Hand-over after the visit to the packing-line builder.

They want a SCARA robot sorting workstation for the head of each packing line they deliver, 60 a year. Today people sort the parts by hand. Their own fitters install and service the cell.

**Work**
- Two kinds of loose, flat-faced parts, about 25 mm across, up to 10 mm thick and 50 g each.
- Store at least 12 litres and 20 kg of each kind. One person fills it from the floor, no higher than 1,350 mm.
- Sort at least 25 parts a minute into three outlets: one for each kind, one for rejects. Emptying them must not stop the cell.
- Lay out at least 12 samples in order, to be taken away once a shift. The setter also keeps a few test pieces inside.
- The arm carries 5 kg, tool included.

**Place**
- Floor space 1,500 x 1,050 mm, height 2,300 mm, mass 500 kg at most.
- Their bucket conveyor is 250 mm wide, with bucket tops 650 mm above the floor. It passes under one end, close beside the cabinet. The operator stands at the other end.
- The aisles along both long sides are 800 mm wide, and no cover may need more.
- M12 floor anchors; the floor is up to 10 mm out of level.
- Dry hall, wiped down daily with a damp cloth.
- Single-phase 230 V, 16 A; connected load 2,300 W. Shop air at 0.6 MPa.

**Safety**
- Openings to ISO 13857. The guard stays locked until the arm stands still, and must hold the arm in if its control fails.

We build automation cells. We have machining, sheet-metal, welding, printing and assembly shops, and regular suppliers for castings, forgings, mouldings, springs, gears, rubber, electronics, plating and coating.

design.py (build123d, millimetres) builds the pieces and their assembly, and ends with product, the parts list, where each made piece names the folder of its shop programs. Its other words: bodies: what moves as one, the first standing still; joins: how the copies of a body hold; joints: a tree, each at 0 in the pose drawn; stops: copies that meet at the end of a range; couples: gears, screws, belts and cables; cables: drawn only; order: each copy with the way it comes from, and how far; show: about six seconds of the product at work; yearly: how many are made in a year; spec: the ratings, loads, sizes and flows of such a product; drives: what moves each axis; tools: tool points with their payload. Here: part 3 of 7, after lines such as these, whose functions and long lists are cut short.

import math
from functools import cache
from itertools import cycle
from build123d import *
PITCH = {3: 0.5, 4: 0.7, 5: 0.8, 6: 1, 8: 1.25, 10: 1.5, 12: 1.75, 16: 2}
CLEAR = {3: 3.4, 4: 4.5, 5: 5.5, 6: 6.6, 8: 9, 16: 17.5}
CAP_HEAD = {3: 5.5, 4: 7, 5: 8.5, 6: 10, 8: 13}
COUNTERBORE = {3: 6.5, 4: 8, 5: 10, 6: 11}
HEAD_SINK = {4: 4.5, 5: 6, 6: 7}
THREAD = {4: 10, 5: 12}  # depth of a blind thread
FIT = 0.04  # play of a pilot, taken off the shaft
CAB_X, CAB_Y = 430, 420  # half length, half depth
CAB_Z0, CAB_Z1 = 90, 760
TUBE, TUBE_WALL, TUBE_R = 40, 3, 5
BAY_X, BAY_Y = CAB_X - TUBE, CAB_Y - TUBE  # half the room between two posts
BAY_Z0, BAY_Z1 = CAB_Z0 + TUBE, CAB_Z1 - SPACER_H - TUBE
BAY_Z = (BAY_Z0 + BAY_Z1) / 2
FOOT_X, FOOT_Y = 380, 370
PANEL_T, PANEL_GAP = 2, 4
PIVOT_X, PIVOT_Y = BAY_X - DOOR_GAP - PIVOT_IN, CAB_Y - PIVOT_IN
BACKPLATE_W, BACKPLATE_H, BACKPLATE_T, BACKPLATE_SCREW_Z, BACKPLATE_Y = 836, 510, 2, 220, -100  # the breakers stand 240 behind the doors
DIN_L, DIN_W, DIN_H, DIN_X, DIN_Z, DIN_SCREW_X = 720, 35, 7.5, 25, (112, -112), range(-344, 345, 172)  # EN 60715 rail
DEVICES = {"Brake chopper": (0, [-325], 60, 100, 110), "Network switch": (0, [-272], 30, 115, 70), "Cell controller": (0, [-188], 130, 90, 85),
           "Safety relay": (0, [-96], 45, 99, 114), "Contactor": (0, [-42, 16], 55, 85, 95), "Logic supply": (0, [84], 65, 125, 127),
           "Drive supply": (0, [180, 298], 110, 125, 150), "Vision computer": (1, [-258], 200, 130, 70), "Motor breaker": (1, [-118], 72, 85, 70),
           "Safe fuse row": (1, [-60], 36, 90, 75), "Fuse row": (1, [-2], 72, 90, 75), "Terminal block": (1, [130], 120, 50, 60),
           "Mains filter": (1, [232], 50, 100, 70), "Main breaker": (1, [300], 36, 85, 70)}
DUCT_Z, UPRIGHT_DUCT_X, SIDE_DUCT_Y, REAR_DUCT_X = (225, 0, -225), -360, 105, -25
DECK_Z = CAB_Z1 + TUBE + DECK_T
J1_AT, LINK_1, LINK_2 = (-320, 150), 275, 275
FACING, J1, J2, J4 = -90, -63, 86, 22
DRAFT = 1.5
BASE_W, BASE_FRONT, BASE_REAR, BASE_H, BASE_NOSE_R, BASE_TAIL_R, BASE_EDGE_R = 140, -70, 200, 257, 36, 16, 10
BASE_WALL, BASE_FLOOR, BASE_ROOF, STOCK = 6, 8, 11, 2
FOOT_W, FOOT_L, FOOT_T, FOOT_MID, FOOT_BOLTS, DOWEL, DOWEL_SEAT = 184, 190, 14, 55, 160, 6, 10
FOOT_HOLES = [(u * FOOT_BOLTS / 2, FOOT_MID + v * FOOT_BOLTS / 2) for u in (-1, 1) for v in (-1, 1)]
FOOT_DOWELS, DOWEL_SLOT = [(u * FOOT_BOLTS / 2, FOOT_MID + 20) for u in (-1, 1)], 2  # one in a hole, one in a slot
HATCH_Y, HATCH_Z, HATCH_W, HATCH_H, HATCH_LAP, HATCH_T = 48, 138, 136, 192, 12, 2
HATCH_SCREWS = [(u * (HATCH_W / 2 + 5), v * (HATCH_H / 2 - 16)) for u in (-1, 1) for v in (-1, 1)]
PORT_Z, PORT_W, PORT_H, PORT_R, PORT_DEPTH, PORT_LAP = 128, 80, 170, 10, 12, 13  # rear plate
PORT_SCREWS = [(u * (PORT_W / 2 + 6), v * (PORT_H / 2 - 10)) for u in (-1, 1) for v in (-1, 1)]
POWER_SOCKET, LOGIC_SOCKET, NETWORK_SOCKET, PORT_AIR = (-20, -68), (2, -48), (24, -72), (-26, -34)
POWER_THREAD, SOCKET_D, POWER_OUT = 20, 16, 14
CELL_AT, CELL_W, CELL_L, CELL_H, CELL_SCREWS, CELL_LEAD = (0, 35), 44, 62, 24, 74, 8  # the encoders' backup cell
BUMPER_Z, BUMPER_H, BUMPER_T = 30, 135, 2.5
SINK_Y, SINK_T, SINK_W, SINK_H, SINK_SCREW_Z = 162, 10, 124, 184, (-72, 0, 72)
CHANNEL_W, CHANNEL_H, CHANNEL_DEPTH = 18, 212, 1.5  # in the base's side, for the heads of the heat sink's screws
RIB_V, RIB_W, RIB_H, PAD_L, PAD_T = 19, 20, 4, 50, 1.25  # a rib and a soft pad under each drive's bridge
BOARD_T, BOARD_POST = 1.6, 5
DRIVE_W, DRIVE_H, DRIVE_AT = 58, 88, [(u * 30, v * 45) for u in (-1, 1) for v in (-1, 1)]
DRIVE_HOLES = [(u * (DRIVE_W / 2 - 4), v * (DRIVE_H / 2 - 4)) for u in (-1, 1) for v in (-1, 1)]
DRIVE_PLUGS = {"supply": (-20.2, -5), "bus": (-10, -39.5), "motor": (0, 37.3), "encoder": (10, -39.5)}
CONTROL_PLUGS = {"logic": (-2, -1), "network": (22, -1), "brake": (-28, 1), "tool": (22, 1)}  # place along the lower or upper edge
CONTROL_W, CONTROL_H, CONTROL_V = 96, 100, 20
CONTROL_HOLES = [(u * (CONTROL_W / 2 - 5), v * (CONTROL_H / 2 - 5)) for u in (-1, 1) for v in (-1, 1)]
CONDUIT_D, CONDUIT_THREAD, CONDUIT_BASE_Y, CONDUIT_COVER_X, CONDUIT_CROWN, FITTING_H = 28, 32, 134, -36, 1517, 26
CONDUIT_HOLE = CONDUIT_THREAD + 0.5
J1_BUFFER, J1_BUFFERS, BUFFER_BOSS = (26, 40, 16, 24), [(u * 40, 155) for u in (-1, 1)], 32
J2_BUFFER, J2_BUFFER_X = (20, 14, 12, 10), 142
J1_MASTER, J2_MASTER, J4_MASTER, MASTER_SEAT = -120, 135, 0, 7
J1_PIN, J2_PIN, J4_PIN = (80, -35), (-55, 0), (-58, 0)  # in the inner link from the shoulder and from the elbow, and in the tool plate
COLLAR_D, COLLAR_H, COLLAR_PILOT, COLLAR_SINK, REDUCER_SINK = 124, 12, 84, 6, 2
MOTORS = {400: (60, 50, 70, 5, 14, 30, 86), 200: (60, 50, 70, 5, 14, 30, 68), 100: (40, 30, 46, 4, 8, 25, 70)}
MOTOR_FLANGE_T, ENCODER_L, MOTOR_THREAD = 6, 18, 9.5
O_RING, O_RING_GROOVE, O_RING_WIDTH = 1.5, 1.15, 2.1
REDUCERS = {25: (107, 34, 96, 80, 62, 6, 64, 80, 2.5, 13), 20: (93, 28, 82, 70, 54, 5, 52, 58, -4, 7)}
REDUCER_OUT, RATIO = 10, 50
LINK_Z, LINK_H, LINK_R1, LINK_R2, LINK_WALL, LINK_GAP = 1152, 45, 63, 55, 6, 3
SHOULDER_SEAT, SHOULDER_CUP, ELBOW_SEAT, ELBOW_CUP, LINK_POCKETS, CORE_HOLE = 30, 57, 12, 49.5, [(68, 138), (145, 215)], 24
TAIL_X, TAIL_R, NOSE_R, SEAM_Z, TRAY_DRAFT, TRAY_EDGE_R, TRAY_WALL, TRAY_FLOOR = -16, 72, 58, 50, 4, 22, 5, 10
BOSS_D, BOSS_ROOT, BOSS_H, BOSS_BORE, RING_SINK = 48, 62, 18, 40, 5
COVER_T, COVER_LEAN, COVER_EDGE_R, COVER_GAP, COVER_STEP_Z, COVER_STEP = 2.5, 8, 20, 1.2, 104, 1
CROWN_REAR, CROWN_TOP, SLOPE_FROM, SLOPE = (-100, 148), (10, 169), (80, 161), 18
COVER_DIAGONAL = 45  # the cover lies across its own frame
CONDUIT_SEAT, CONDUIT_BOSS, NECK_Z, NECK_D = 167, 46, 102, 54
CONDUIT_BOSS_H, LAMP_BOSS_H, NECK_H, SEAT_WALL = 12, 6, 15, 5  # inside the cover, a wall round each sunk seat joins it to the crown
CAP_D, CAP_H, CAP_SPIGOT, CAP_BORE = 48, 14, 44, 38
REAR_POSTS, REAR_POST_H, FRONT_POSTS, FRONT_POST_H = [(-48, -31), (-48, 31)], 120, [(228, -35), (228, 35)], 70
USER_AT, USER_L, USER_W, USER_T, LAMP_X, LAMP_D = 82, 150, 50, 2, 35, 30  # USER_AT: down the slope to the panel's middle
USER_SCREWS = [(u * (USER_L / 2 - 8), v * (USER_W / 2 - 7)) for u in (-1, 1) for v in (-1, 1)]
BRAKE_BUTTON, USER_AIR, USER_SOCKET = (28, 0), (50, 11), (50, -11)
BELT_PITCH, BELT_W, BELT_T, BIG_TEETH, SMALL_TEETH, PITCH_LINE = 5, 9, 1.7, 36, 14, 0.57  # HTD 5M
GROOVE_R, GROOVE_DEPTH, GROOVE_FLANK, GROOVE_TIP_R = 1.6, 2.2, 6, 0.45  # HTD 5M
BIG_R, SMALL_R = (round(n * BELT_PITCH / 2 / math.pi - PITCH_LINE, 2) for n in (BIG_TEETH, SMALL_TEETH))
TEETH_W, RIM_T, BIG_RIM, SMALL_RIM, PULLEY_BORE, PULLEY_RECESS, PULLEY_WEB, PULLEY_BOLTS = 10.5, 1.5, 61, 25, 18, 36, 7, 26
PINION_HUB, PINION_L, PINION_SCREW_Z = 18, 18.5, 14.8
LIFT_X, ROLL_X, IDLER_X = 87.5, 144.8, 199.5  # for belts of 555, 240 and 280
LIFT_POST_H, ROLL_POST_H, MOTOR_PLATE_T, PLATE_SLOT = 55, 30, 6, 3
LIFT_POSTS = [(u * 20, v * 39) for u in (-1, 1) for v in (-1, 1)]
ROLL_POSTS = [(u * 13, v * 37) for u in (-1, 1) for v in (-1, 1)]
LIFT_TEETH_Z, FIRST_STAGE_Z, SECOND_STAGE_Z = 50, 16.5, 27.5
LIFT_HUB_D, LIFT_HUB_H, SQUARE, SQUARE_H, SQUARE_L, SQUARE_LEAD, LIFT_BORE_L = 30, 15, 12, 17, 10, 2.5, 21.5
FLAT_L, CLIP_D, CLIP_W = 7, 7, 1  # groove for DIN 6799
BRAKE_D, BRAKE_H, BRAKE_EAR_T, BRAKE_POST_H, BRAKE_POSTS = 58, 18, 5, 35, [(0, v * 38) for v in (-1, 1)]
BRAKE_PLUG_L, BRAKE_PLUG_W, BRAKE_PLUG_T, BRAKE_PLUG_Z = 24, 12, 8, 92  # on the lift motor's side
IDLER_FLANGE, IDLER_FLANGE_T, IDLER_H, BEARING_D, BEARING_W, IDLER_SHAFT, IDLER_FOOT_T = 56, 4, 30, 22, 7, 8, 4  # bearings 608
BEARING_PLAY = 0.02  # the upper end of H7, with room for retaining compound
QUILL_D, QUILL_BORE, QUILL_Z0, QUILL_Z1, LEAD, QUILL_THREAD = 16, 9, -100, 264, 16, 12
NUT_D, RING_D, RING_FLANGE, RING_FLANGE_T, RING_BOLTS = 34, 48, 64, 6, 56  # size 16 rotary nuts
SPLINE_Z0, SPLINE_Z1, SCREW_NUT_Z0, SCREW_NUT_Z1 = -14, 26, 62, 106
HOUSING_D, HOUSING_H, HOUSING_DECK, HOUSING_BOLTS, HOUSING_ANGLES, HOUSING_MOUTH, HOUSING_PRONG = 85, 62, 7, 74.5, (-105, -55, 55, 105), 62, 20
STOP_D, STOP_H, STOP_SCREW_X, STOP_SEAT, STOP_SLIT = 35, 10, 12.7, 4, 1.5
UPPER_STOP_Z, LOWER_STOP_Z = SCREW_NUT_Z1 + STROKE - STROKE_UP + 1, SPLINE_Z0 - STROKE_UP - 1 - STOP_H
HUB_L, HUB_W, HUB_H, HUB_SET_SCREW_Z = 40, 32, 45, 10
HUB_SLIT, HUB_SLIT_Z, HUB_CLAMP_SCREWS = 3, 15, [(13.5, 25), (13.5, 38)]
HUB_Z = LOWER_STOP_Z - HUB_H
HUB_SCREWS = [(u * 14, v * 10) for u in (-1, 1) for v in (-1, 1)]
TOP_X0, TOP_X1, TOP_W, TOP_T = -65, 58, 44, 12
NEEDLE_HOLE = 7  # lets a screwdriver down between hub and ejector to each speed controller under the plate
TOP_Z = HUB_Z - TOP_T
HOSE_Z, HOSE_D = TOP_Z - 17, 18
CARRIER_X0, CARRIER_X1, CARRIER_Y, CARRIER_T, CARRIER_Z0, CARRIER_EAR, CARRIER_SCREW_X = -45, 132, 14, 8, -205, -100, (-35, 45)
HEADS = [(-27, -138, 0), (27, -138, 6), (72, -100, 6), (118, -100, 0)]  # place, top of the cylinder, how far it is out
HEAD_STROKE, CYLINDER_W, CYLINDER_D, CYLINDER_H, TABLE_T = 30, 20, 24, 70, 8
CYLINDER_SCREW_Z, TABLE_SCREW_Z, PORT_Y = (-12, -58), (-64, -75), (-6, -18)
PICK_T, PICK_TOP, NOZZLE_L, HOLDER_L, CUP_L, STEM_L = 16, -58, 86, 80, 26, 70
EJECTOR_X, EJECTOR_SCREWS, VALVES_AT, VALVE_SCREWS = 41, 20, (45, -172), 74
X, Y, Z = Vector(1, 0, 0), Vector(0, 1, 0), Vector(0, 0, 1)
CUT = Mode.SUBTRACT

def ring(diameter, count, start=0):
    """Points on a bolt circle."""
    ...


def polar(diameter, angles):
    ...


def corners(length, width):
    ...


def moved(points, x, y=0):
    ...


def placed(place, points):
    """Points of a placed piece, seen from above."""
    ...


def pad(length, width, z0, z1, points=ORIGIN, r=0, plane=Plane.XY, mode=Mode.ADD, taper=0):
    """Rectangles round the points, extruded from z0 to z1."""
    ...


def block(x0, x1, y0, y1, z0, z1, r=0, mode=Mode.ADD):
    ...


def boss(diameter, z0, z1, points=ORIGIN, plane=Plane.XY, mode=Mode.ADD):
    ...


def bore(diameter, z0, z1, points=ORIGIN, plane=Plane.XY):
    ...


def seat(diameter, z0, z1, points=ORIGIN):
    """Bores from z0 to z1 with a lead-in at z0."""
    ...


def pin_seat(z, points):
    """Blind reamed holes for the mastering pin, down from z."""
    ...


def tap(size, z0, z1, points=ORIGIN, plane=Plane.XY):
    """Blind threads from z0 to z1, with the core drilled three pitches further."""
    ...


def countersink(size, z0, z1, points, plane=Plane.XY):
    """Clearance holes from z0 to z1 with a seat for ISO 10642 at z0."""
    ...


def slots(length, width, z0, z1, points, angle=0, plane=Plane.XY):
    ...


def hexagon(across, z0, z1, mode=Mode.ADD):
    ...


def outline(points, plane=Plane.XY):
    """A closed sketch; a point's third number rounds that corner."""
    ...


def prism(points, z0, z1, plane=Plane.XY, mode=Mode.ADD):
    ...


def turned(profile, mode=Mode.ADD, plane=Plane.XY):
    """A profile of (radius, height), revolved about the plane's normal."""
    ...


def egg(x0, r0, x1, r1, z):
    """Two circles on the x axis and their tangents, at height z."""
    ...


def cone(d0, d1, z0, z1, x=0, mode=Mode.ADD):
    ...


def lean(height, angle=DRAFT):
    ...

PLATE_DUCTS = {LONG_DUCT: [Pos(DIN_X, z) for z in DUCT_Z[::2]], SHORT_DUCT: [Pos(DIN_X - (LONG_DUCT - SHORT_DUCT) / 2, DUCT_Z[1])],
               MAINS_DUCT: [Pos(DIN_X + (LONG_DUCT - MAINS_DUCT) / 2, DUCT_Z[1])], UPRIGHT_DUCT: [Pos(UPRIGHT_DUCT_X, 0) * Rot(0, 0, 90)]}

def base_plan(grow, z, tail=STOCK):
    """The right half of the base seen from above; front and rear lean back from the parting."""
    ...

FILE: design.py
@cache
def base_casting():
    """The outside as cast, parted on x = 0."""
    x, top = BASE_W / 2, BASE_H + STOCK
    with BuildPart() as half:
        extrude(base_plan(0, -20), BASE_H + 40)
        prism([(0, -STOCK - lean(FOOT_W / 2)), (FOOT_W / 2, -STOCK), (FOOT_W / 2, top - lean(FOOT_W / 2 - x)), (0, top + lean(x))], -300, 300, Plane.XZ, Mode.INTERSECT)
        fillet([e for e in half.faces().sort_by(Axis.Z)[-1].edges() if e.center().X > 1], BASE_EDGE_R)
        with BuildPart() as foot:
            y = FOOT_L / 2
            prism(moved([(0, -y - lean(FOOT_W / 2)), (FOOT_W / 2, -y), (FOOT_W / 2, y), (0, y + lean(FOOT_W / 2))], 0, FOOT_MID), -20, 40)
            fillet(foot.edges().filter_by(Axis.Z).group_by(Axis.X)[-1], 8)
            prism([(0, -STOCK - lean(FOOT_W / 2)), (FOOT_W / 2, -STOCK), (FOOT_W / 2, FOOT_T + STOCK), (0, FOOT_T + STOCK + lean(FOOT_W / 2))], -300, 300, Plane.XZ, Mode.INTERSECT)
        root = FOOT_T + STOCK + lean(FOOT_W / 2 - x)
        prism([(x - 1, root - 1), (x + 3.2, root - 1), (x + 3.2, root - lean(3.2)), (x, root, 3), (x, root + 3.2), (x - 1, root + 3.2)], FOOT_L / -2 - FOOT_MID,
            -BASE_FRONT - BASE_NOSE_R, Plane.XZ)
        mirror(about=Plane.YZ)
    return half.part


@cache
def base_core():
    """The room inside, less the stop pins' bosses, and the two hatches."""
    with BuildPart() as core:
        x = BASE_W / 2 - BASE_WALL
        extrude(base_plan(-BASE_WALL, BASE_FLOOR + lean(x), -1), BASE_H - BASE_ROOF - BASE_FLOOR - lean(x))
        fillet([e for f in core.faces().filter_by(Axis.Z) for e in f.edges() if e.center().X > 1], 5)
        pad(HATCH_W, HATCH_H, x - 8, BASE_W / 2 + 1, [(HATCH_Y, HATCH_Z)], 10, Plane.YZ)
        r, low = BUFFER_BOSS / 2, BASE_ROOF - J1_BUFFER[3]
        turned([(0, low), (r, low), (r, 0, 2.5), (r + 2.8, 0), (r + 2.8, 1), (0, 1)], CUT, Plane((*J1_BUFFERS[1], BASE_H - BASE_ROOF)))
        mirror(about=Plane.YZ)
    return core.part


BASE_SIDE_SCREWS = moved(HATCH_SCREWS, HATCH_Y, HATCH_Z)
SINK_SCREWS = [(SINK_Y, HATCH_Z + z) for z in SINK_SCREW_Z]
BASE_PIN_HOLE = placed(Rot(0, 0, FACING + J1_MASTER), [J1_PIN])


@cache
def make_base():
    x = BASE_W / 2
    with BuildPart() as base:
        add(base_casting())
        add(base_core(), mode=CUT)
        pad(600, 600, 0, -10, mode=CUT)
        pad(600, 600, BASE_H, BASE_H + 10, mode=CUT)
        block(-x, x, BASE_REAR, BASE_REAR + 10, 0, BASE_H, mode=CUT)
        for u in (-1, 1):
            pad(FOOT_W / 2 - x, 400, FOOT_T, FOOT_T + 6, [(u * (x + FOOT_W / 2) / 2, FOOT_MID)], mode=CUT)
            bore(4, u * x, u * (x - BASE_WALL - 4), BASE_SIDE_SCREWS, Plane.YZ)
        bore(CLEAR[8], 0, FOOT_T, FOOT_HOLES)
        seat(DOWEL, 0, FOOT_T, FOOT_DOWELS[:1])
        slots(DOWEL_SLOT, DOWEL + FIT, 0, FOOT_T, FOOT_DOWELS[1:])
        under = BASE_H - BASE_ROOF - 1
        seat(COLLAR_PILOT, BASE_H, under)
        bore(5, under, BASE_H, ring(REDUCERS[25][2], 8, 22.5))
        bore(J1_BUFFER[2], BASE_H - J1_BUFFER[3], BASE_H, J1_BUFFERS)
        bore(CONDUIT_HOLE, under, BASE_H, [(0, CONDUIT_BASE_Y)])
        pin_seat(BASE_H, BASE_PIN_HOLE)
        pad(CHANNEL_W, CHANNEL_H, -x, CHANNEL_DEPTH - x, [(SINK_Y, HATCH_Z)], CHANNEL_W / 2 - 1, Plane.YZ, CUT)
        bore(CLEAR[5], -x, BASE_WALL + 1 - x, SINK_SCREWS, Plane.YZ)
        pad(PORT_W, PORT_H, -BASE_REAR, PORT_DEPTH - BASE_REAR, [(0, PORT_Z)], PORT_R, Plane.XZ, CUT)
        bore(4, -BASE_REAR, PORT_DEPTH - BASE_REAR, moved(PORT_SCREWS, 0, PORT_Z), Plane.XZ)
    return base.part


@cache
def make_base_cover():
    with BuildPart() as cover:
        pad(HATCH_W + 2 * HATCH_LAP, HATCH_H + 2 * HATCH_LAP - 4, 0, HATCH_T, r=14)
        bore(CLEAR[4], 0, HATCH_T, HATCH_SCREWS)
    return cover.part


CELL_HOLES = [(0, v * CELL_SCREWS / 2) for v in (-1, 1)]


@cache
def make_connector_plate():
    with BuildPart() as plate:
        pad(PORT_W + 2 * PORT_LAP, PORT_H + 2 * PORT_LAP, 0, HATCH_T, r=8)
        bore(CLEAR[4], 0, HATCH_T, PORT_SCREWS + moved(CELL_HOLES, *CELL_AT))
        bore(POWER_THREAD + 0.3, 0, HATCH_T, [POWER_SOCKET])
        bore(SOCKET_D + 0.3, 0, HATCH_T, [LOGIC_SOCKET, NETWORK_SOCKET])
        bore(10.3, 0, HATCH_T, [PORT_AIR])
        bore(CELL_LEAD + 0.5, 0, HATCH_T, [CELL_AT])
    return plate.part


@cache
def make_cell_case():
    """Its lid comes off for the cell; the lead goes into the base through a spigot."""
    with BuildPart() as case:
        pad(14, CELL_SCREWS + 12, 0, 3, r=4)
        pad(CELL_W, CELL_L, 0, CELL_H, r=4)
        boss(CELL_LEAD, 0, -4)
        bore(CLEAR[4], 0, 3, CELL_HOLES)
    return case.part

@cache
def make_power_socket():
    """An angled M23 socket that looks down; the panel's face is z = 0."""
    with BuildPart() as socket:
        boss(POWER_THREAD, 0, -10)
        pad(25, 25, 0, POWER_OUT + 12, r=5)
        boss(23, 0, 32, [(0, POWER_OUT)], Plane.XZ)
        bore(18, 20, 32, [(0, POWER_OUT)], Plane.XZ)
    return socket.part


@cache
def make_socket(d, height):
    """A keyed panel socket or bulkhead union; the panel's face is z = 0."""
    with BuildPart() as socket:
        hexagon(d + 3, 0, 3)
        boss(min(d - 1, 12), 3, height)
        boss(d, 0, -10)
        bore(min(d - 5, 9), height, 2)
    return socket.part


@cache
def make_front_guard():
    with BuildPart() as guard:
        extrude(base_plan(BUMPER_T + 0.1, BUMPER_Z), BUMPER_H)
        extrude(base_plan(0.1, BUMPER_Z), BUMPER_H, mode=CUT)
        prism([(-100, BUMPER_Z), (BASE_FRONT + 26, BUMPER_Z, 22), (BASE_FRONT + 26, BUMPER_Z + BUMPER_H, 8), (-100, BUMPER_Z + BUMPER_H)], 0, BASE_W, Plane.YZ, Mode.INTERSECT)
        mirror(about=Plane.YZ)
    return guard.part


DRIVE_POSTS = [p for at in DRIVE_AT for p in moved(DRIVE_HOLES, *at)]
SINK_HOLES = [(z, SINK_T / 2) for z in SINK_SCREW_Z]
CONTROL_POSTS = moved(CONTROL_HOLES, 0, CONTROL_V)


RIBS = sorted({(0, v + RIB_V) for _, v in DRIVE_AT})
CONTROL_THREAD = 7.5


@cache
def make_heat_sink():
    """Carries the four drives on z = SINK_T and the controller on z = 0, each on four posts. Its ribs take the bridges' heat, and its edge gives that to the casting's wall."""
    with BuildPart() as sink:
        pad(SINK_W, SINK_H, 0, SINK_T)
        pad(SINK_W, RIB_W, SINK_T, SINK_T + RIB_H, RIBS)
        bore(3, 0, SINK_T, DRIVE_POSTS)
        bore(3, 0, CONTROL_THREAD, CONTROL_POSTS)
        bore(3 - PITCH[3], 0, SINK_T + RIB_H, CONTROL_POSTS)
        tap(5, -SINK_W / 2, THREAD[5] - SINK_W / 2, SINK_HOLES, Plane.YZ)
    return sink.part


@cache
def make_thermal_pad():
    """The board squeezes it by a fifth."""
    with BuildPart() as sheet:
        pad(PAD_L, RIB_W, 0, PAD_T)
    return sheet.part


@cache
def make_drive_board():
    with BuildPart() as board:
        pad(DRIVE_W, DRIVE_H, 0, BOARD_T)
        bore(3.2, 0, BOARD_T, DRIVE_HOLES)
        bore(3, 0, BOARD_T, [(u * 10.9, DRIVE_PLUGS["motor"][1] + 3.2) for u in (-1, 1)])  # pegs of the Mega-Fit header
    return board.part


@cache
def make_controller_board():
    with BuildPart() as board:
        pad(CONTROL_W, CONTROL_H, 0, BOARD_T)
        bore(3.2, 0, BOARD_T, CONTROL_HOLES)
        bore(3.25, 0, BOARD_T, [(CONTROL_PLUGS["network"][0] + u * 5.7, 10.9 - CONTROL_H / 2) for u in (-1, 1)])  # pegs of the RJ45 jack
        bore(3, 0, BOARD_T, [(CONTROL_PLUGS["logic"][0] + u * 2.35, 4.6 - CONTROL_H / 2) for u in (-1, 1)])  # pegs of the Micro-Fit header
    return board.part


@cache
def make_conduit_fitting():
    with BuildPart() as fitting:
        r = CONDUIT_D / 2
        turned([(r - 1.5, -18), (CONDUIT_THREAD / 2, -18), (CONDUIT_THREAD / 2, 0), (20, 0), (20, 4), (18, 5), (21, 9), (21, 17), (19, 19), (19, FITTING_H - 2), (17, FITTING_H),
                (r + 0.2, FITTING_H), (r + 0.2, 6), (r - 1.5, 6)])
    return fitting.part


@cache
def make_panel_nut(d):
    with BuildPart() as nut:
        hexagon(d + (3 if d < 20 else 6), 0, 3 if d < 20 else 5)
        bore(d, 0, 5)
    return nut.part


@cache
def make_buffer(sleeve, height, d, length):
    """A stop pin that meets the inner link just beyond the end of a joint's range; a steel collar seats it."""
    with BuildPart() as buffer:
        turned([(0, -length), (d / 2 - 1, -length), (d / 2, 1 - length), (d / 2, 0), (sleeve / 2, 0), (sleeve / 2, height, 2), (0, height)])
        hexagon(d / 2, height - d / 2, height, CUT)
    return buffer.part


# ================================================================ motors and reducers (flange face on z = 0, shaft or output toward +z)
@cache
def make_motor_case(watts):
    size, pilot, circle, screw, shaft, _, length = MOTORS[watts]
    back, notch = ENCODER_L - length, size - circle / math.sqrt(2) + CAP_HEAD[screw] + 2
    with BuildPart() as case:
        pad(size, size, 0, back, r=size / 12)
        pad(notch, notch, -MOTOR_FLANGE_T, back, corners(size, size), 3, mode=CUT)
        boss(pilot, 0, 3)
        bore(CLEAR[screw], 0, -MOTOR_FLANGE_T, ring(circle, 4, 45))
        bore(size * 0.55 + 0.8, -10, back + 6)
        bore(shaft + 0.1, 3, back)
    return case.part


@cache
def make_motor_rotor(watts):
    size, _, _, _, shaft, out, length = MOTORS[watts]
    back = ENCODER_L - length
    with BuildPart() as rotor:
        boss(shaft, back - 6, out)
        boss(size * 0.55, -10.2, back + 6.2)
        block(shaft / 2 - flat_depth(shaft), shaft, -shaft, shaft, 5, out, mode=CUT)
    return rotor.part


def flat_depth(shaft):
    return 1 if shaft > 10 else 0.5


@cache
def make_encoder(watts):
    size, _, _, _, shaft, _, length = MOTORS[watts]
    with BuildPart() as encoder:
        boss(size * 0.66, ENCODER_L - length, -length)
        chamfer(encoder.edges().group_by(Axis.Z)[0], 2)
        pad(14, 20, ENCODER_L - length, 5 - length, [(size / 2 - 7, 0)], 1)  # keyed plugs for power and encoder
        bore(shaft + 1, ENCODER_L - length, ENCODER_L - length - 7)
    return encoder.part


@cache
def make_reducer_case(size):
    """Circular spline and the outer race of the crossed-roller bearing."""
    case, height, circle, output, _, _, cup, seal, _, _ = REDUCERS[size]
    with BuildPart() as body:
        r = seal / 2
        turned([(cup / 2 + 0.2, 0), (r - 0.3, 0), (r - 0.3, O_RING_GROOVE), (r - 0.3 + O_RING_WIDTH, O_RING_GROOVE), (r - 0.3 + O_RING_WIDTH, 0), (case / 2 - 0.5, 0), (case / 2, 0.5),
            (case / 2, height - 0.5),
                (case / 2 - 0.5, height), (output / 2 + 0.05, height), (output / 2 + 0.05, height - 10), (cup / 2 + 0.2, height - 10)])
        bore(CLEAR[5], 0, height, ring(circle, 8, 22.5))
    return body.part


@cache
def make_reducer_output(size):
    """Flexspline, inner race and output flange."""
    _, height, _, output, circle, screw, cup, _, _, hub = REDUCERS[size]
    top = height + REDUCER_OUT
    with BuildPart() as body:
        turned([(cup / 2 - 1, hub), (cup / 2, hub), (cup / 2, height - 9.8), (output / 2, height - 9.8), (output / 2, top - 0.5), (output / 2 - 0.5, top), (0, top), (0, height - 4),
                (cup / 2 - 1, height - 4)])
        bore(screw, top, top - 12, ring(circle, 8))
    return body.part


@cache
def make_wave_generator(size):
    *_, cup, _, hub0, hub1 = REDUCERS[size]
    with BuildPart() as wave:
        turned([(7, hub0), (15, hub0), (15, hub1), (cup / 2 - 1.2, hub1), (cup / 2 - 1.2, hub1 + 10), (7, hub1 + 10)])
        for plane in SET_SCREW_PLANES:
            bore(5, 0, 15, [(0, (hub0 + hub1) / 2)], plane)
    return wave.part


SET_SCREW_PLANES = [Plane.YZ, Plane((0, 0, 0), -X, Y)]


@cache
def make_shoulder_flange():
    """An O-ring round the motor's pilot and blind threads keep the reducer's grease in."""
    case, _, circle, *_ = REDUCERS[25]
    _, pilot, motor_circle, *_ = MOTORS[400]
    r, floor, seal, gland = (COLLAR_PILOT - FIT) / 2, COLLAR_H - REDUCER_SINK, pilot / 2 + O_RING_WIDTH, O_RING_GROOVE - COLLAR_SINK
    with BuildPart() as collar:
        turned([(seal, -COLLAR_SINK), (r - 0.5, -COLLAR_SINK), (r, 0.5 - COLLAR_SINK), (r, 0), (COLLAR_D / 2, 0), (COLLAR_D / 2, COLLAR_H - 4), (COLLAR_D / 2 - 4, COLLAR_H),
                (case / 2 + 0.4, COLLAR_H), (case / 2, COLLAR_H - 0.4), (case / 2, floor), (pilot / 2, floor), (pilot / 2, gland + 0.3), (pilot / 2 + 0.3, gland), (seal, gland)])
        bore(CLEAR[5], 0, floor, ring(circle, 8, 22.5))
        tap(5, -COLLAR_SINK, MOTOR_THREAD - COLLAR_SINK, ring(motor_circle, 4, 45))
    return collar.part


# ================================================================ inner link (origin on J1, in its underside)
@cache
def inner_link_casting():
    """The outside as cast, parted at its underside, with a cup for the elbow reducer."""
    with BuildPart() as link:
        extrude(egg(0, LINK_R1, LINK_1, LINK_R2, 0), LINK_H, taper=DRAFT)
        fillet(link.edges().group_by(Axis.Z)[-1], 3)
        floor = ELBOW_SEAT + STOCK + 0.5
        turned([(0, LINK_H), (ELBOW_CUP, LINK_H), (ELBOW_CUP - lean(LINK_H - floor, 2), floor, 3), (0, floor)], CUT, Plane((LINK_1, 0, 0)))
    return link.part


@cache
def inner_link_core():
    """A cup over the shoulder reducer, and two closed cells, each on two prints through the floor."""
    depth = SHOULDER_SEAT - STOCK
    inside = lambda x: LINK_R1 - (LINK_R1 - LINK_R2) * x / LINK_1 - LINK_WALL
    with BuildPart() as core:
        turned([(0, 0), (SHOULDER_CUP, 0), (SHOULDER_CUP - lean(depth, 2), depth, 3), (0, depth)])
        for x0, x1 in LINK_POCKETS:
            with BuildPart() as pocket:
                plan = outline([(x0, -inside(x0), 10), (x1, -inside(x1), 10), (x1, inside(x1), 10), (x0, inside(x0), 10)], Plane.XY.offset(LINK_WALL))
                extrude(plan, LINK_H - 2 * LINK_WALL, taper=2)
                fillet([edge for face in pocket.faces().filter_by(Axis.Z) for edge in face.edges()], 4)
                boss(CORE_HOLE, 0, LINK_WALL, [((x0 + x1) / 2, v * CORE_HOLE) for v in (-1, 1)])
    return core.part


INNER_PIN_HOLES = [J1_PIN, *moved([J2_PIN], LINK_1)]


@cache
def make_inner_link():
    shoulder, elbow = REDUCERS[25], REDUCERS[20]
    with BuildPart() as link:
        add(inner_link_casting())
        add(inner_link_core(), mode=CUT)
        bore(shoulder[3], SHOULDER_SEAT - 5, SHOULDER_SEAT)
        bore(CLEAR[6], SHOULDER_SEAT, LINK_H, ring(shoulder[4], 8))
        bore(COUNTERBORE[6], LINK_H - HEAD_SINK[6], LINK_H, ring(shoulder[4], 8))
        bore(elbow[3], ELBOW_SEAT, ELBOW_SEAT + 5, [(LINK_1, 0)])
        bore(CLEAR[5], 0, ELBOW_SEAT, moved(ring(elbow[4], 8), LINK_1))
        bore(COUNTERBORE[5], 0, HEAD_SINK[5], moved(ring(elbow[4], 8), LINK_1))
        seat(DOWEL, LINK_H, 0, INNER_PIN_HOLES)
    return link.part


# ================================================================ outer link (origin on J2, in its underside)
def link_plan(less, z):
    return egg(TAIL_X, TAIL_R - less, LINK_2, NOSE_R - less, z)


@cache
def outer_link_casting():
    """The outside of a tray as cast, parted at its rim, with the quill's boss below."""
    with BuildPart() as tray:
        extrude(-link_plan(0, SEAM_Z).face(), SEAM_Z, taper=TRAY_DRAFT)
        fillet(tray.edges().group_by(Axis.Z)[0], TRAY_EDGE_R)
        turned([(0, 1), (BOSS_ROOT / 2 + 3, 1), (BOSS_ROOT / 2 + 2, -0.5), (BOSS_D / 2 + 1, -7, 6), (BOSS_D / 2, -BOSS_H), (0, -BOSS_H)], plane=Plane((LINK_2, 0, 0)))
    return tray.part


@cache
def outer_link_core():
    """The room in the tray, and the way for the quill."""
    with BuildPart() as core:
        extrude(-link_plan(TRAY_WALL, SEAM_Z).face(), SEAM_Z - TRAY_FLOOR - STOCK, taper=TRAY_DRAFT)
        fillet(core.edges().group_by(Axis.Z)[0], 6)
        cone(BOSS_BORE - 4, BOSS_BORE - 7, TRAY_FLOOR + STOCK + 1, -BOSS_H - 1, LINK_2)
    return core.part


FLOOR_INSET, RING_THREAD = 14, 7  # the milled floor's distance from the rim, and the depth of the ring's threads
LIFT_POST_AT = moved(LIFT_POSTS, LIFT_X)
ROLL_POST_AT = moved(ROLL_POSTS, ROLL_X) + moved(ROLL_POSTS, IDLER_X)
RING_HOLES = ring(RING_BOLTS, 4, 45)
SPLINE_HOLES = ring(RING_BOLTS, 4)
HOUSING_HOLES = polar(HOUSING_BOLTS, HOUSING_ANGLES)
OUTER_PIN_HOLES = placed(Rot(0, 0, -J2_MASTER), [J2_PIN]) + placed(Pos(LINK_2, 0) * Rot(0, 0, J4_MASTER), [J4_PIN])


@cache
def make_outer_link():
    case, _, circle, *_ = REDUCERS[20]
    _, pilot, motor_circle, *_ = MOTORS[200]
    quill = [(LINK_2, 0)]
    with BuildPart() as link:
        add(outer_link_casting())
        add(outer_link_core(), mode=CUT)
        extrude(link_plan(FLOOR_INSET, TRAY_FLOOR), STOCK + 2, mode=CUT)
        bore(case, -1, REDUCER_SINK)
        bore(pilot + 2 * O_RING_WIDTH, TRAY_FLOOR, TRAY_FLOOR - O_RING_GROOVE)
        seat(pilot, TRAY_FLOOR - O_RING_GROOVE, 0)
        seat(RING_D, TRAY_FLOOR, -RING_SINK, quill)
        bore(BOSS_BORE, -RING_SINK, -BOSS_H, quill)
        bore(5, -1, TRAY_FLOOR, ring(circle, 8, 22.5) + ring(motor_circle, 4, 45) + moved(HOUSING_HOLES, LINK_2))
        bore(4, -1, TRAY_FLOOR, LIFT_POST_AT + ROLL_POST_AT + REAR_POSTS + FRONT_POSTS)
        tap(4, TRAY_FLOOR, TRAY_FLOOR - RING_THREAD, moved(SPLINE_HOLES, LINK_2))
        bore(J2_BUFFER[2], -1, TRAY_FLOOR, [(J2_BUFFER_X, 0)])
        seat(DOWEL, 0, TRAY_FLOOR, OUTER_PIN_HOLES)
    return link.part


SLOPE_PLANE = Plane((SLOPE_FROM[0], 0, SLOPE_FROM[1])).rotated((0, SLOPE, 0))
USER_PLANE = SLOPE_PLANE.shift_origin(SLOPE_PLANE.from_local_coords((USER_AT, 0, 0)))
LAMP_Z, LAMP_BOSS = CROWN_TOP[1] - 1, LAMP_D + 6


def cover_body(less):
    """Leaning walls under a crown that falls toward the quill, with a broad round between them."""
    with BuildPart() as body:
        extrude(link_plan(less, SEAM_Z), CROWN_TOP[1] - SEAM_Z + 5, taper=COVER_LEAN)
        with BuildSketch(Plane.XZ) as side:
            with BuildLine():
                start = Vector(*SLOPE_FROM) - Vector(math.sin(math.radians(SLOPE)), math.cos(math.radians(SLOPE))) * less
                slope = PolarLine(start, 300, -SLOPE)
                crown = TangentArc(start, (CROWN_REAR[0], CROWN_REAR[1] - less), tangent=-(slope % 0))
                Polyline(crown @ 1, (CROWN_REAR[0], 0), ((slope @ 1).X, 0), slope @ 1)
            make_face()
        extrude(side.sketch, TAIL_R + 5, both=True, mode=Mode.INTERSECT)
        walls = [f for f in body.faces() if abs(f.normal_at().Z) < 0.3]
        fillet([e for f in walls for e in f.edges() if e.bounding_box().min.Z > SEAM_Z + 1], COVER_EDGE_R - less)
    return body.part


@cache
def make_arm_cover():
    outside = cover_body(0)
    with BuildPart() as cover:
        add(outside)
        with BuildPart(mode=CUT):  # the step round the tail
            extrude(link_plan(0, COVER_STEP_Z), 80)
            extrude(link_plan(COVER_STEP + lean(COVER_STEP_Z - SEAM_Z, COVER_LEAN), COVER_STEP_Z), 80, taper=COVER_LEAN - 1, mode=CUT)
        add(cover_body(COVER_T), mode=CUT)
        with BuildPart():  # bosses that hang from the crown
            boss(13, TRAY_FLOOR + REAR_POST_H, 180, REAR_POSTS)
            boss(13, TRAY_FLOOR + FRONT_POST_H, 180, FRONT_POSTS)
            boss(8, -9, 0, USER_SCREWS, USER_PLANE)
            boss(CONDUIT_BOSS + 2 * SEAT_WALL, CONDUIT_SEAT - CONDUIT_BOSS_H, 180, [(CONDUIT_COVER_X, 0)])
            boss(LAMP_BOSS + 2 * SEAT_WALL, LAMP_Z - LAMP_BOSS_H, 180, [(LAMP_X, 0)])
            boss(NECK_D + 2 * SEAT_WALL, NECK_Z - NECK_H, 180, [(LINK_2, 0)])
            add(cover_body(1), mode=Mode.INTERSECT)
        boss(CONDUIT_BOSS, CONDUIT_SEAT - CONDUIT_BOSS_H, CONDUIT_SEAT, [(CONDUIT_COVER_X, 0)])
        bore(CONDUIT_BOSS, CONDUIT_SEAT, CONDUIT_SEAT + 10, [(CONDUIT_COVER_X, 0)])
        bore(CONDUIT_HOLE, CONDUIT_SEAT - 20, CONDUIT_SEAT, [(CONDUIT_COVER_X, 0)])
        boss(LAMP_BOSS, LAMP_Z - LAMP_BOSS_H, LAMP_Z, [(LAMP_X, 0)])
        bore(LAMP_BOSS, LAMP_Z, LAMP_Z + 10, [(LAMP_X, 0)])
        bore(16.6, LAMP_Z - 10, LAMP_Z, [(LAMP_X, 0)])
        boss(NECK_D, NECK_Z - NECK_H, NECK_Z, [(LINK_2, 0)])
        bore(NECK_D, NECK_Z, NECK_Z + 10, [(LINK_2, 0)])
        bore(CAP_SPIGOT + 0.6, NECK_Z - 20, NECK_Z, [(LINK_2, 0)])
        for posts, height in ((REAR_POSTS, REAR_POST_H), (FRONT_POSTS, FRONT_POST_H)):
            bore(CLEAR[4], TRAY_FLOOR + height, 180, posts)
            bore(COUNTERBORE[4], TRAY_FLOOR + height + 4, 180, posts)
        bore(2.3, -9, 0, USER_SCREWS, USER_PLANE)
        pad(42, 38, -6, 1, [(40, 0)], 4, USER_PLANE, CUT)
        pad(900, 300, SEAM_Z - 1, SEAM_Z + COVER_GAP, mode=CUT)
    with BuildPart() as across:
        add(cover.part, rotation=(0, 0, COVER_DIAGONAL))
    return across.part


@cache
def make_quill_cap():
    r = CAP_SPIGOT / 2
    with BuildPart() as cap:
        turned([(CAP_BORE / 2, -8), (r - 0.5, -8), (r, -7.5), (r, 0), (CAP_D / 2, 0), (CAP_D / 2, CAP_H - 1), (CAP_D / 2 - 1, CAP_H), (CAP_BORE / 2 + 0.5, CAP_H),
            (CAP_BORE / 2, CAP_H - 0.5)])
    return cap.part


@cache
def make_user_panel():
    with BuildPart() as plate:
        pad(USER_L, USER_W, 0, USER_T, r=10)
        bore(CLEAR[3], 0, USER_T, USER_SCREWS)
        bore(7.2, 0, USER_T, [BRAKE_BUTTON])
        bore(10.3, 0, USER_T, [USER_AIR, USER_SOCKET])
    return plate.part


@cache
def make_brake_button():
    with BuildPart() as button:
        turned([(0, -12), (3.5, -12), (3.5, 0), (5.5, 0), (5.5, 2), (2.5, 2), (2.5, 5), (0, 5)])
    return button.part


@cache
def make_status_lamp():
    with BuildPart() as lamp:
        turned([(0, -12), (8, -12), (8, 0), (LAMP_D / 2, 0), (LAMP_D / 2, 4, 3), (0, 5)])
    return lamp.part


# ================================================================ lift and roll drives
def groove(radius):
    """One side of an HTD 5M tooth gap on the x axis: the root's centre, the ends of the flank, the tip's centre and the tip's end."""
    root, flank = Vector(radius - GROOVE_DEPTH + GROOVE_R, 0), X.rotate(Axis.Z, GROOVE_FLANK)
    side, tip_circle = Z.cross(flank), radius - GROOVE_TIP_R + 0.02
    start = root + side * (GROOVE_R + GROOVE_TIP_R)
    tip = start + flank * (math.sqrt(tip_circle ** 2 - start.dot(side) ** 2) - start.dot(flank))
    return root, root + side * GROOVE_R, tip - side * GROOVE_TIP_R, tip, tip + tip.normalized() * GROOVE_TIP_R


def grooves(teeth, radius, z0, z1):
    root, foot, shoulder, _, land = groove(radius)
    with BuildSketch() as gap:
        with BuildLine():
            TangentArc(root - X * GROOVE_R, foot, tangent=Y)
            flank = Line(foot, shoulder)
            TangentArc(shoulder, land, tangent=flank % 1)
            Polyline(land, land + X, (land.X + 1, 0))
            mirror(about=Plane.XZ)
        make_face()
    with BuildSketch(Plane.XY.offset(z0)) as gaps:
        with PolarLocations(0, teeth):
            add(gap.sketch)
    extrude(gaps.sketch, z1 - z0, dir=Z, mode=CUT)


@cache
def make_large_pulley():
    """Seats on z = 0, its rim there."""
    top = RIM_T + TEETH_W
    with BuildPart() as pulley:
        turned([(PULLEY_BORE / 2 + 0.4, 0), (BIG_RIM / 2, 0), (BIG_RIM / 2, RIM_T), (BIG_R, RIM_T), (BIG_R, top), (PULLEY_RECESS / 2, top), (PULLEY_RECESS / 2, PULLEY_WEB),
                (PULLEY_BORE / 2, PULLEY_WEB), (PULLEY_BORE / 2, 0.4)])
        grooves(BIG_TEETH, BIG_R, RIM_T, top)
        bore(CLEAR[3], 0, PULLEY_WEB, ring(PULLEY_BOLTS, 4, 45))
    return pulley.part


@cache
def make_small_pulley():
    """Teeth from z = 0, then rim, hub, and a nose for the bearing's inner ring."""
    r, rim = IDLER_SHAFT / 2, TEETH_W + 1.2
    with BuildPart() as pulley:
        turned([(r + 0.3, 0), (SMALL_R, 0), (SMALL_R, TEETH_W), (SMALL_RIM / 2, TEETH_W), (SMALL_RIM / 2, rim), (PINION_HUB / 2, rim), (PINION_HUB / 2, PINION_L - 0.5),
                (6, PINION_L - 0.5), (6, PINION_L), (r, PINION_L), (r, 0.3)])
        grooves(SMALL_TEETH, SMALL_R, 0, TEETH_W)
        for plane in SET_SCREW_PLANES:
            bore(4, 0, PINION_HUB / 2, [(0, PINION_SCREW_Z)], plane)
    return pulley.part


LIFT_SCREW_Z = -RIM_T - 5


@cache
def make_lift_pulley():
    """Teeth from z = 0 up; below them rim, hub, and the square that the brake holds."""
    shaft, end = MOTORS[200][4], -LIFT_HUB_H - SQUARE_H
    with BuildPart() as pulley:
        turned([(0, end), (8 - SQUARE_LEAD, end), (8, end + SQUARE_LEAD), (8, -LIFT_HUB_H), (LIFT_HUB_D / 2, -LIFT_HUB_H), (LIFT_HUB_D / 2, -RIM_T), (BIG_RIM / 2, -RIM_T), (BIG_RIM / 2, 0), (BIG_R, 0), (BIG_R, TEETH_W),
                (shaft / 2 + 0.4, TEETH_W), (shaft / 2, TEETH_W - 0.4), (shaft / 2, TEETH_W - LIFT_BORE_L), (0, TEETH_W - LIFT_BORE_L)])
        grooves(BIG_TEETH, BIG_R, 0, TEETH_W)
        for x, y in polar(SQUARE + 10, (0, 90, 180, 270)):
            pad(10 if abs(x) > 1 else 20, 20 if abs(x) > 1 else 10, end, end + SQUARE_L, [(x, y)], mode=CUT)
        for plane in SET_SCREW_PLANES:
            bore(5, 0, LIFT_HUB_D / 2, [(0, LIFT_SCREW_Z)], plane)
    return pulley.part


@cache
def make_belt(r0, r1, centres):
    with BuildPart() as belt:  # its teeth, which lie in the pulleys' gaps, are left out
        extrude(egg(0, r0 + BELT_T, centres, r1 + BELT_T, 0), BELT_W)
        extrude(egg(0, r0, centres, r1, 0), BELT_W, mode=CUT)
    return belt.part


@cache
def make_motor_plate(watts):
    """Its slots tension the belt."""
    size, pilot, circle, screw, *_ = MOTORS[watts]
    posts = LIFT_POSTS if watts == 200 else ROLL_POSTS
    with BuildPart() as plate:
        pad(size + 4, 2 * posts[-1][1] + 13, 0, MOTOR_PLATE_T, r=5)
        seat(pilot, MOTOR_PLATE_T, 0)
        bore(screw, 0, MOTOR_PLATE_T, ring(circle, 4, 45))
        slots(PLATE_SLOT, CLEAR[4], 0, MOTOR_PLATE_T, posts)
        if watts == 200:
            bore(5, 0, MOTOR_PLATE_T, BRAKE_POSTS)
    return plate.part


@cache
def make_brake():
    """Hangs by its ears from the motor's plate, and so moves with the pulley when the belt is tensioned. It is centred on the square before its screws are tightened."""
    with BuildPart() as brake:
        boss(BRAKE_D, 0, -BRAKE_H)
        pad(14, 2 * BRAKE_POSTS[1][1] + 14, 0, -BRAKE_EAR_T, r=6)
        bore(20, 0, -BRAKE_H)
        bore(41, -4.8, -9.2)
        bore(CLEAR[5], 0, -BRAKE_EAR_T, BRAKE_POSTS)
    return brake.part


@cache
def make_brake_plug():
    with BuildPart() as plug:
        pad(BRAKE_PLUG_L, BRAKE_PLUG_W, 0, BRAKE_PLUG_T, r=1)
        pad(8, 4, BRAKE_PLUG_T, BRAKE_PLUG_T + 2, [(-7, 0)])  # latch
    return plug.part


@cache
def make_brake_disc():
    with BuildPart() as disc:
        boss(40, -9, -5)
        pad(SQUARE + 0.1, SQUARE + 0.1, -9, -5, mode=CUT)
    return disc.part


@cache
def make_idler_housing():
    """Stands on a motor plate, like the roll motor."""
    _, pilot, circle, *_ = MOTORS[100]
    r, race = (pilot - FIT) / 2, (BEARING_D + BEARING_PLAY) / 2  # the belts' pull stands still on the outer rings, so these slide in
    with BuildPart() as housing:
        turned([(race + 0.4, -5), (r - 0.5, -5), (r, -4.5), (r, 0), (IDLER_FLANGE / 2, 0), (IDLER_FLANGE / 2, IDLER_FLANGE_T), (15, IDLER_FLANGE_T), (15, IDLER_H - 0.5), (14.5, IDLER_H),
                (race + 0.4, IDLER_H), (race, IDLER_H - 0.4), (race, IDLER_H - BEARING_W), (race - 1.5, IDLER_H - BEARING_W), (race - 1.5, BEARING_W), (race, BEARING_W), (race, -4.6)])
        bore(CLEAR[4], 0, IDLER_FLANGE_T, ring(circle, 4, 45))
    return housing.part


IDLER_Z = FIRST_STAGE_Z - RIM_T  # the face that the large pulley seats on
PLATE_TOP = TRAY_FLOOR + ROLL_POST_H + MOTOR_PLATE_T
CLIP_Z = PLATE_TOP + IDLER_H - IDLER_Z


@cache
def make_idler_shaft():
    r, pilot, nose = IDLER_SHAFT / 2, (PULLEY_BORE - FIT) / 2, SECOND_STAGE_Z - IDLER_Z
    with BuildPart() as shaft:
        turned([(0, -IDLER_FOOT_T), (16, -IDLER_FOOT_T), (16, 0), (pilot, 0), (pilot, nose - 0.5), (pilot - 0.5, nose), (r, nose), (r, CLIP_Z), (CLIP_D / 2, CLIP_Z),
            (CLIP_D / 2, CLIP_Z + CLIP_W), (r, CLIP_Z + CLIP_W),
                (r, CLIP_Z + 2.5), (r - 0.5, CLIP_Z + 3), (0, CLIP_Z + 3)])
        bore(3, -IDLER_FOOT_T, 0, ring(PULLEY_BOLTS, 4, 45))
        block(r - flat_depth(IDLER_SHAFT), r + 1, -r, r, nose + PINION_SCREW_Z - FLAT_L / 2, nose + PINION_SCREW_Z + FLAT_L / 2, mode=CUT)
    return shaft.part


SPLINES = polar(QUILL_D + 1, (60, 180, 300))


@cache
def make_quill():
    """The hollow ball screw and spline shaft."""
    with BuildPart() as quill:  # its helical groove is left out
        r = QUILL_D / 2
        turned([(QUILL_BORE / 2, QUILL_Z0), (r - 0.5, QUILL_Z0), (r, QUILL_Z0 + 0.5), (r, QUILL_Z1 - 0.5), (r - 0.5, QUILL_Z1), (QUILL_BORE / 2, QUILL_Z1)])
        bore(QUILL_THREAD, QUILL_Z1, QUILL_Z1 - QUILL_THREAD - 2)
        bore(3, LOWER_STOP_Z + STOP_H, QUILL_Z1, SPLINES)
        block(-r, r, -r - 1, 1 - r, QUILL_Z0, LOWER_STOP_Z - 2, mode=CUT)
    return quill.part


@cache
def make_nut_ring():
    """The bearing ring of a rotary nut; its flange seats on z = 0."""
    with BuildPart() as body:
        boss(RING_D, -14, 0)
        boss(RING_FLANGE, 0, RING_FLANGE_T)
        bore(NUT_D + 0.1, -14, RING_FLANGE_T)
        bore(NUT_D + 6.1, -8, 0)
        bore(CLEAR[4], 0, RING_FLANGE_T, SPLINE_HOLES)
    return body.part


def rotary_nut(z0, z1, level, face):
    """The turning part from z0 to z1: a race for the ring that seats at level, and a pilot and threads for the pulley at face."""
    out = 1 if face == z1 else -1
    boss(NUT_D, z0, z1)
    boss(NUT_D + 6, level - 7.95, level - 0.05)
    boss(PULLEY_BORE, face, face + 3 * out)
    bore(QUILL_D + 0.06, z0 - 3, z1 + 3)
    bore(3, face, face - 8 * out, ring(PULLEY_BOLTS, 4, 45))


@cache
def make_spline_nut():
    with BuildPart() as nut:
        rotary_nut(SPLINE_Z0, SPLINE_Z1, TRAY_FLOOR, SPLINE_Z1)
        boss(2.9, SPLINE_Z0, SPLINE_Z1, SPLINES)
    return nut.part


HOUSING_TOP = TRAY_FLOOR + HOUSING_H


@cache
def make_screw_nut():
    with BuildPart() as nut:
        rotary_nut(SCREW_NUT_Z0, SCREW_NUT_Z1, HOUSING_TOP, SCREW_NUT_Z0)
    return nut.part


@cache
def make_screw_nut_ring():
    with BuildPart() as body:
        boss(RING_D, -9, 0)
        boss(RING_FLANGE, 0, RING_FLANGE_T)
        boss(RING_D - 6, RING_FLANGE_T, 12)
        bore(NUT_D + 0.1, -9, 12)
        bore(NUT_D + 6.1, -8, 0)
        bore(CLEAR[4], 0, RING_FLANGE_T, RING_HOLES)
    return body.part


@cache
def make_nut_housing():
    """Centred on the spline nut's flange, and open toward the motors."""
    r, inside, deck = HOUSING_D / 2, RING_FLANGE / 2, HOUSING_H - HOUSING_DECK
    with BuildPart() as housing:
        turned([(inside + 0.5, 0), (r, 0), (r, HOUSING_H - 0.5), (r - 0.5, HOUSING_H), (RING_D / 2 + 0.5, HOUSING_H), (RING_D / 2, HOUSING_H - 0.5), (RING_D / 2, deck), (inside, deck),
            (inside, 0.5)])
        block(-r - 1, -HOUSING_PRONG, -r, r, 0, deck, mode=CUT)
        block(-r - 1, 0, -HOUSING_MOUTH / 2, HOUSING_MOUTH / 2, 0, deck, mode=CUT)
        bore(CLEAR[5], 0, HOUSING_H, HOUSING_HOLES)
        bore(4, deck, HOUSING_H, RING_HOLES)
    return housing.part


@cache
def make_stop_collar():
    """Slit along +x; its screw comes from -y."""
    across_slit = [(STOP_SCREW_X, STOP_H / 2)]
    with BuildPart() as collar:
        boss(STOP_D, 0, STOP_H)
        chamfer(collar.edges().filter_by(GeomType.CIRCLE), 0.8)
        bore(QUILL_D, 0, STOP_H)
        block(0, STOP_D, -STOP_SLIT / 2, STOP_SLIT / 2, 0, STOP_H, mode=CUT)
        bore(4, 0, -STOP_D, across_slit, Plane.XZ)
        bore(CLEAR[4], 0, STOP_D, across_slit, Plane.XZ)
        bore(7.5, STOP_SEAT, STOP_D, across_slit, Plane.XZ)
    return collar.part


@cache
def make_quill_head():
    """Leads the tool's air tube and signal cable into the quill."""
    with BuildPart() as head:
        boss(QUILL_THREAD, -QUILL_THREAD, 0)
        hexagon(17, 0, 8)
        boss(13, 8, 56)
        turned([(0, 0), (7.5, 0), (7.5, 26), (6, 26), (6, 30), (0, 30)], plane=Plane((7, 0, 60), z_dir=-X))
        boss(9, 14, 48, [(-9, 0)])
        bore(8.5, -QUILL_THREAD, 62)
        bore(8.5, 0, -23, [(0, 60)], Plane.YZ)
    return head.part


# ================================================================ tool
@cache
def make_tool_hub():
    """Two screws draw its slit jaws onto the quill; a set screw on the quill's flat clocks it."""
    with BuildPart() as hub:
        pad(HUB_L, HUB_W, 0, HUB_H, r=4)
        seat(QUILL_D, HUB_H, QUILL_Z0 - HUB_Z)
        bore(QUILL_BORE, 0, HUB_H)
        block(0, HUB_L, -HUB_W, HUB_W, HUB_SLIT_Z, HUB_SLIT_Z + HUB_SLIT, mode=CUT)
        block(0, HUB_L, -HUB_SLIT / 2, HUB_SLIT / 2, HUB_SLIT_Z, HUB_H, mode=CUT)
        bore(CLEAR[5], 0, HUB_W / 2, HUB_CLAMP_SCREWS, Plane.XZ)
        bore(5, 0, -HUB_W / 2, HUB_CLAMP_SCREWS, Plane.XZ)
        bore(5, 0, HUB_W / 2, [(0, HUB_SET_SCREW_Z)], Plane.XZ)
        tap(4, 0, THREAD[4], HUB_SCREWS)
    return hub.part


EJECTOR_HOLES = [(0, v * EJECTOR_SCREWS / 2 - 3) for v in (-1, 1)]
EJECTOR_THREADS = [p for u in (-1, 1) for p in moved(EJECTOR_HOLES, u * EJECTOR_X)]

CARRIER_HOLES = [(x, CARRIER_Y + CARRIER_T / 2) for x in CARRIER_SCREW_X]
NEEDLE_HOLES = [(x, CARRIER_Y + y) for x, _, _ in HEADS if x < TOP_X1 for y in PORT_Y]


@cache
def make_tool_plate():
    with BuildPart() as plate:
        block(TOP_X0, TOP_X1, -TOP_W / 2, TOP_W / 2, 0, TOP_T, 4)
        bore(QUILL_BORE, 0, TOP_T)
        bore(CLEAR[4], 0, TOP_T, HUB_SCREWS + CARRIER_HOLES)
        bore(COUNTERBORE[4], 0, HEAD_SINK[4], HUB_SCREWS)
        bore(3, 0, TOP_T, EJECTOR_THREADS)
        bore(NEEDLE_HOLE, 0, TOP_T, NEEDLE_HOLES)
        pin_seat(TOP_T, [J4_PIN])
    return plate.part


CYLINDER_HOLES = [(x, top + z) for x, top, _ in HEADS for z in CYLINDER_SCREW_Z]
CARRIER_EDGE_HOLES = [(x, CARRIER_T / 2) for x in CARRIER_SCREW_X]
VALVE_HOLES = moved([(u * VALVE_SCREWS / 2, 0) for u in (-1, 1)], *VALVES_AT)


@cache
def make_carrier():
    """Drawn in the tool's x and z; the cylinders sit on z = CARRIER_T."""
    step = TOP_X1 + 2
    with BuildPart() as carrier:
        prism([(CARRIER_X0, CARRIER_Z0, 4), (92, CARRIER_Z0, 4), (CARRIER_X1, CARRIER_Z0 + 36, 4), (CARRIER_X1, CARRIER_EAR, 4), (step, CARRIER_EAR, 2), (step, TOP_Z - 6, 3.4),
            (step - 7, TOP_Z - 6, 3.4),
               (step - 7, TOP_Z, 1), (CARRIER_X0, TOP_Z, 2)], 0, CARRIER_T)
        countersink(4, 0, CARRIER_T, CYLINDER_HOLES)
        bore(4, 0, CARRIER_T, VALVE_HOLES)
        bore(HOSE_D, 0, CARRIER_T, [(0, HOSE_Z)])  # way for the tubes and cable
        tap(4, -TOP_Z, THREAD[4] - TOP_Z, CARRIER_EDGE_HOLES, Plane.XZ)
    return carrier.part


PISTON_Y = -12


@cache
def make_cylinder():
    """Origin at the top of its back."""
    with BuildPart() as body:
        block(-CYLINDER_W / 2, CYLINDER_W / 2, -CYLINDER_D, 0, -CYLINDER_H, 0, 1)
        bore(10, -8, -16 - HEAD_STROKE, [(0, PISTON_Y)])
        bore(4.1, -CYLINDER_H, -16, [(0, PISTON_Y)])
        bore(4, 0, 5.5, [(0, z) for z in CYLINDER_SCREW_Z], Plane.XZ)
        bore(5, 0, -5, [(0, y) for y in PORT_Y])
    return body.part


@cache
def make_cylinder_table():
    front, end = -CYLINDER_D - TABLE_T, -CYLINDER_H - 10
    with BuildPart() as table:
        block(-CYLINDER_W / 2, CYLINDER_W / 2, front, -CYLINDER_D - 0.05, end, -14)
        block(-CYLINDER_W / 2, CYLINDER_W / 2, front, -4, end, end + TABLE_T)
        boss(4, end, -8, [(0, PISTON_Y)])
        boss(9.9, -16, -8, [(0, PISTON_Y)])
        bore(4, -front, -front - 6.5, [(0, z) for z in TABLE_SCREW_Z], Plane.XZ)
        bore(3, -front, -front - 5, moved(corners(11, 26), 0, -35), Plane.XZ)  # spare mounting holes
    return table.part


PICK_HOLES = [(0, z - PICK_TOP) for z in TABLE_SCREW_Z]


def pick_holes(length):
    bore(CLEAR[4], -PICK_T / 2, PICK_T / 2, PICK_HOLES)
    tap(5, length, length - THREAD[5], plane=Plane.XZ)


@cache
def make_nozzle():
    """Hangs down y from its top."""
    with BuildPart() as nozzle:
        prism([(9, 0, 2), (-27, 0, 2), (-27, -44, 2), (-22, -46, 5), (-7, -NOZZLE_L, 1), (9, -NOZZLE_L, 1)], -PICK_T / 2, PICK_T / 2)
        pick_holes(NOZZLE_L)
    return nozzle.part


@cache
def make_stem_holder():
    with BuildPart() as holder:
        block(-CYLINDER_W / 2, CYLINDER_W / 2, -HOLDER_L, 0, -PICK_T / 2, PICK_T / 2)
        pick_holes(HOLDER_L)
    return holder.part


@cache
def make_suction_cup(length):
    """A bellows cup of 20 on a stem with a side port."""
    with BuildPart() as cup:
        turned([(0, 6), (2.5, 6), (2.5, 0), (6, 0), (6, -11), (4, -11), (4, 14 - length), (9, 11 - length), (5, 7 - length), (10, 1 - length), (10, -length), (8.5, -length),
            (2, 5 - length), (0, 5 - length)])
        boss(5, 0, -13, [(0, -6)], Plane.XZ)
    return cup.part


@cache
def make_speed_controller():
    with BuildPart() as valve:
        turned([(0, -4), (2.5, -4), (2.5, 0), (4.5, 0), (4.5, 12), (3, 12), (3, 16), (0, 16)])
        boss(9, 0, 16, [(0, 7)], Plane.YZ)
        pad(0.8, 7, 14.8, 16, mode=CUT)  # the needle's slot
    return valve.part


@cache
def make_ejector():
    with BuildPart() as ejector:
        block(-10, 10, -19, 13, 0, 26, 2)
        block(-7, 7, -9, 3, 26, 36)
        boss(22, -2, 8, [(0, 42)], Plane.XZ)  # vacuum switch
        bore(CLEAR[3], 0, 26, EJECTOR_HOLES)
    return ejector.part


@cache
def make_valve_block():
    with BuildPart() as valves:
        pad(VALVE_SCREWS + 10, 30, 0, 10, r=2)
        pad(6.5, 44, 10, 26, [(7.5 * (k - 3.5), 0) for k in range(8)])
        bore(CLEAR[4], 0, 10, [(u * VALVE_SCREWS / 2, 0) for u in (-1, 1)])
    return valves.part


# ================================================================ where the pieces stand
FLIP, OVER = Rot(180, 0, 0), Rot(0, 180, 0)
STAND = Rot(0, -90, 0)  # a tube on end


def wall(heading=0):
    """A sheet on edge: its z looks along -y, then turned by the heading."""
    return Rot(0, 0, heading) * Rot(90, 0, 0)


def spots(place, points, z=0, turn=Pos()):
    return [place * Pos(u, v, z) * turn for u, v in points]


def radial(place, z, reach, headings):
    """Set screws round an axis: the distance of each one's outer end, and its heading."""
    return [place * Rot(0, 0, a) * Pos(r, 0, z) * Rot(0, 90, 0) for r, a in zip(reach, headings)]


def on_rail(name):
    rail, places, *_ = DEVICES[name]
    return [RAILS[rail] * Pos(x, 0) for x in places]


FLOOR = Pos()
DECK = Pos(0, 0, DECK_Z)
FEET = corners(2 * FOOT_X, 2 * FOOT_Y)
FAN_SIDE = Pos(PANEL_T - CAB_X, 0, BAY_Z) * wall(-90)
HOPPER_SIDE = Pos(CAB_X - PANEL_T, 0, BAY_Z) * wall(90)
REAR_SIDE = Pos(0, CAB_Y - PANEL_T, BAY_Z) * wall(180)
SIDES = [FAN_SIDE, HOPPER_SIDE, REAR_SIDE]
RAIL_Z = (CAB_Z0 + TUBE / 2, BAY_Z1 + TUBE / 2)
BACK = Pos(0, BACKPLATE_Y, BAY_Z) * wall()
RAILS = spots(BACK, [(DIN_X, z) for z in DIN_Z], BACKPLATE_T)
DUCTS = {length: [BACK * Pos(0, 0, BACKPLATE_T) * duct for duct in ducts] for length, ducts in PLATE_DUCTS.items()}
SIDE_DUCT, REAR_DUCT = Pos(-BAY_X, SIDE_DUCT_Y, RAIL_Z[1]) * wall(90), Pos(REAR_DUCT_X, BAY_Y, RAIL_Z[1]) * wall()
DOOR_WIRE_X = PIVOT_X - 25
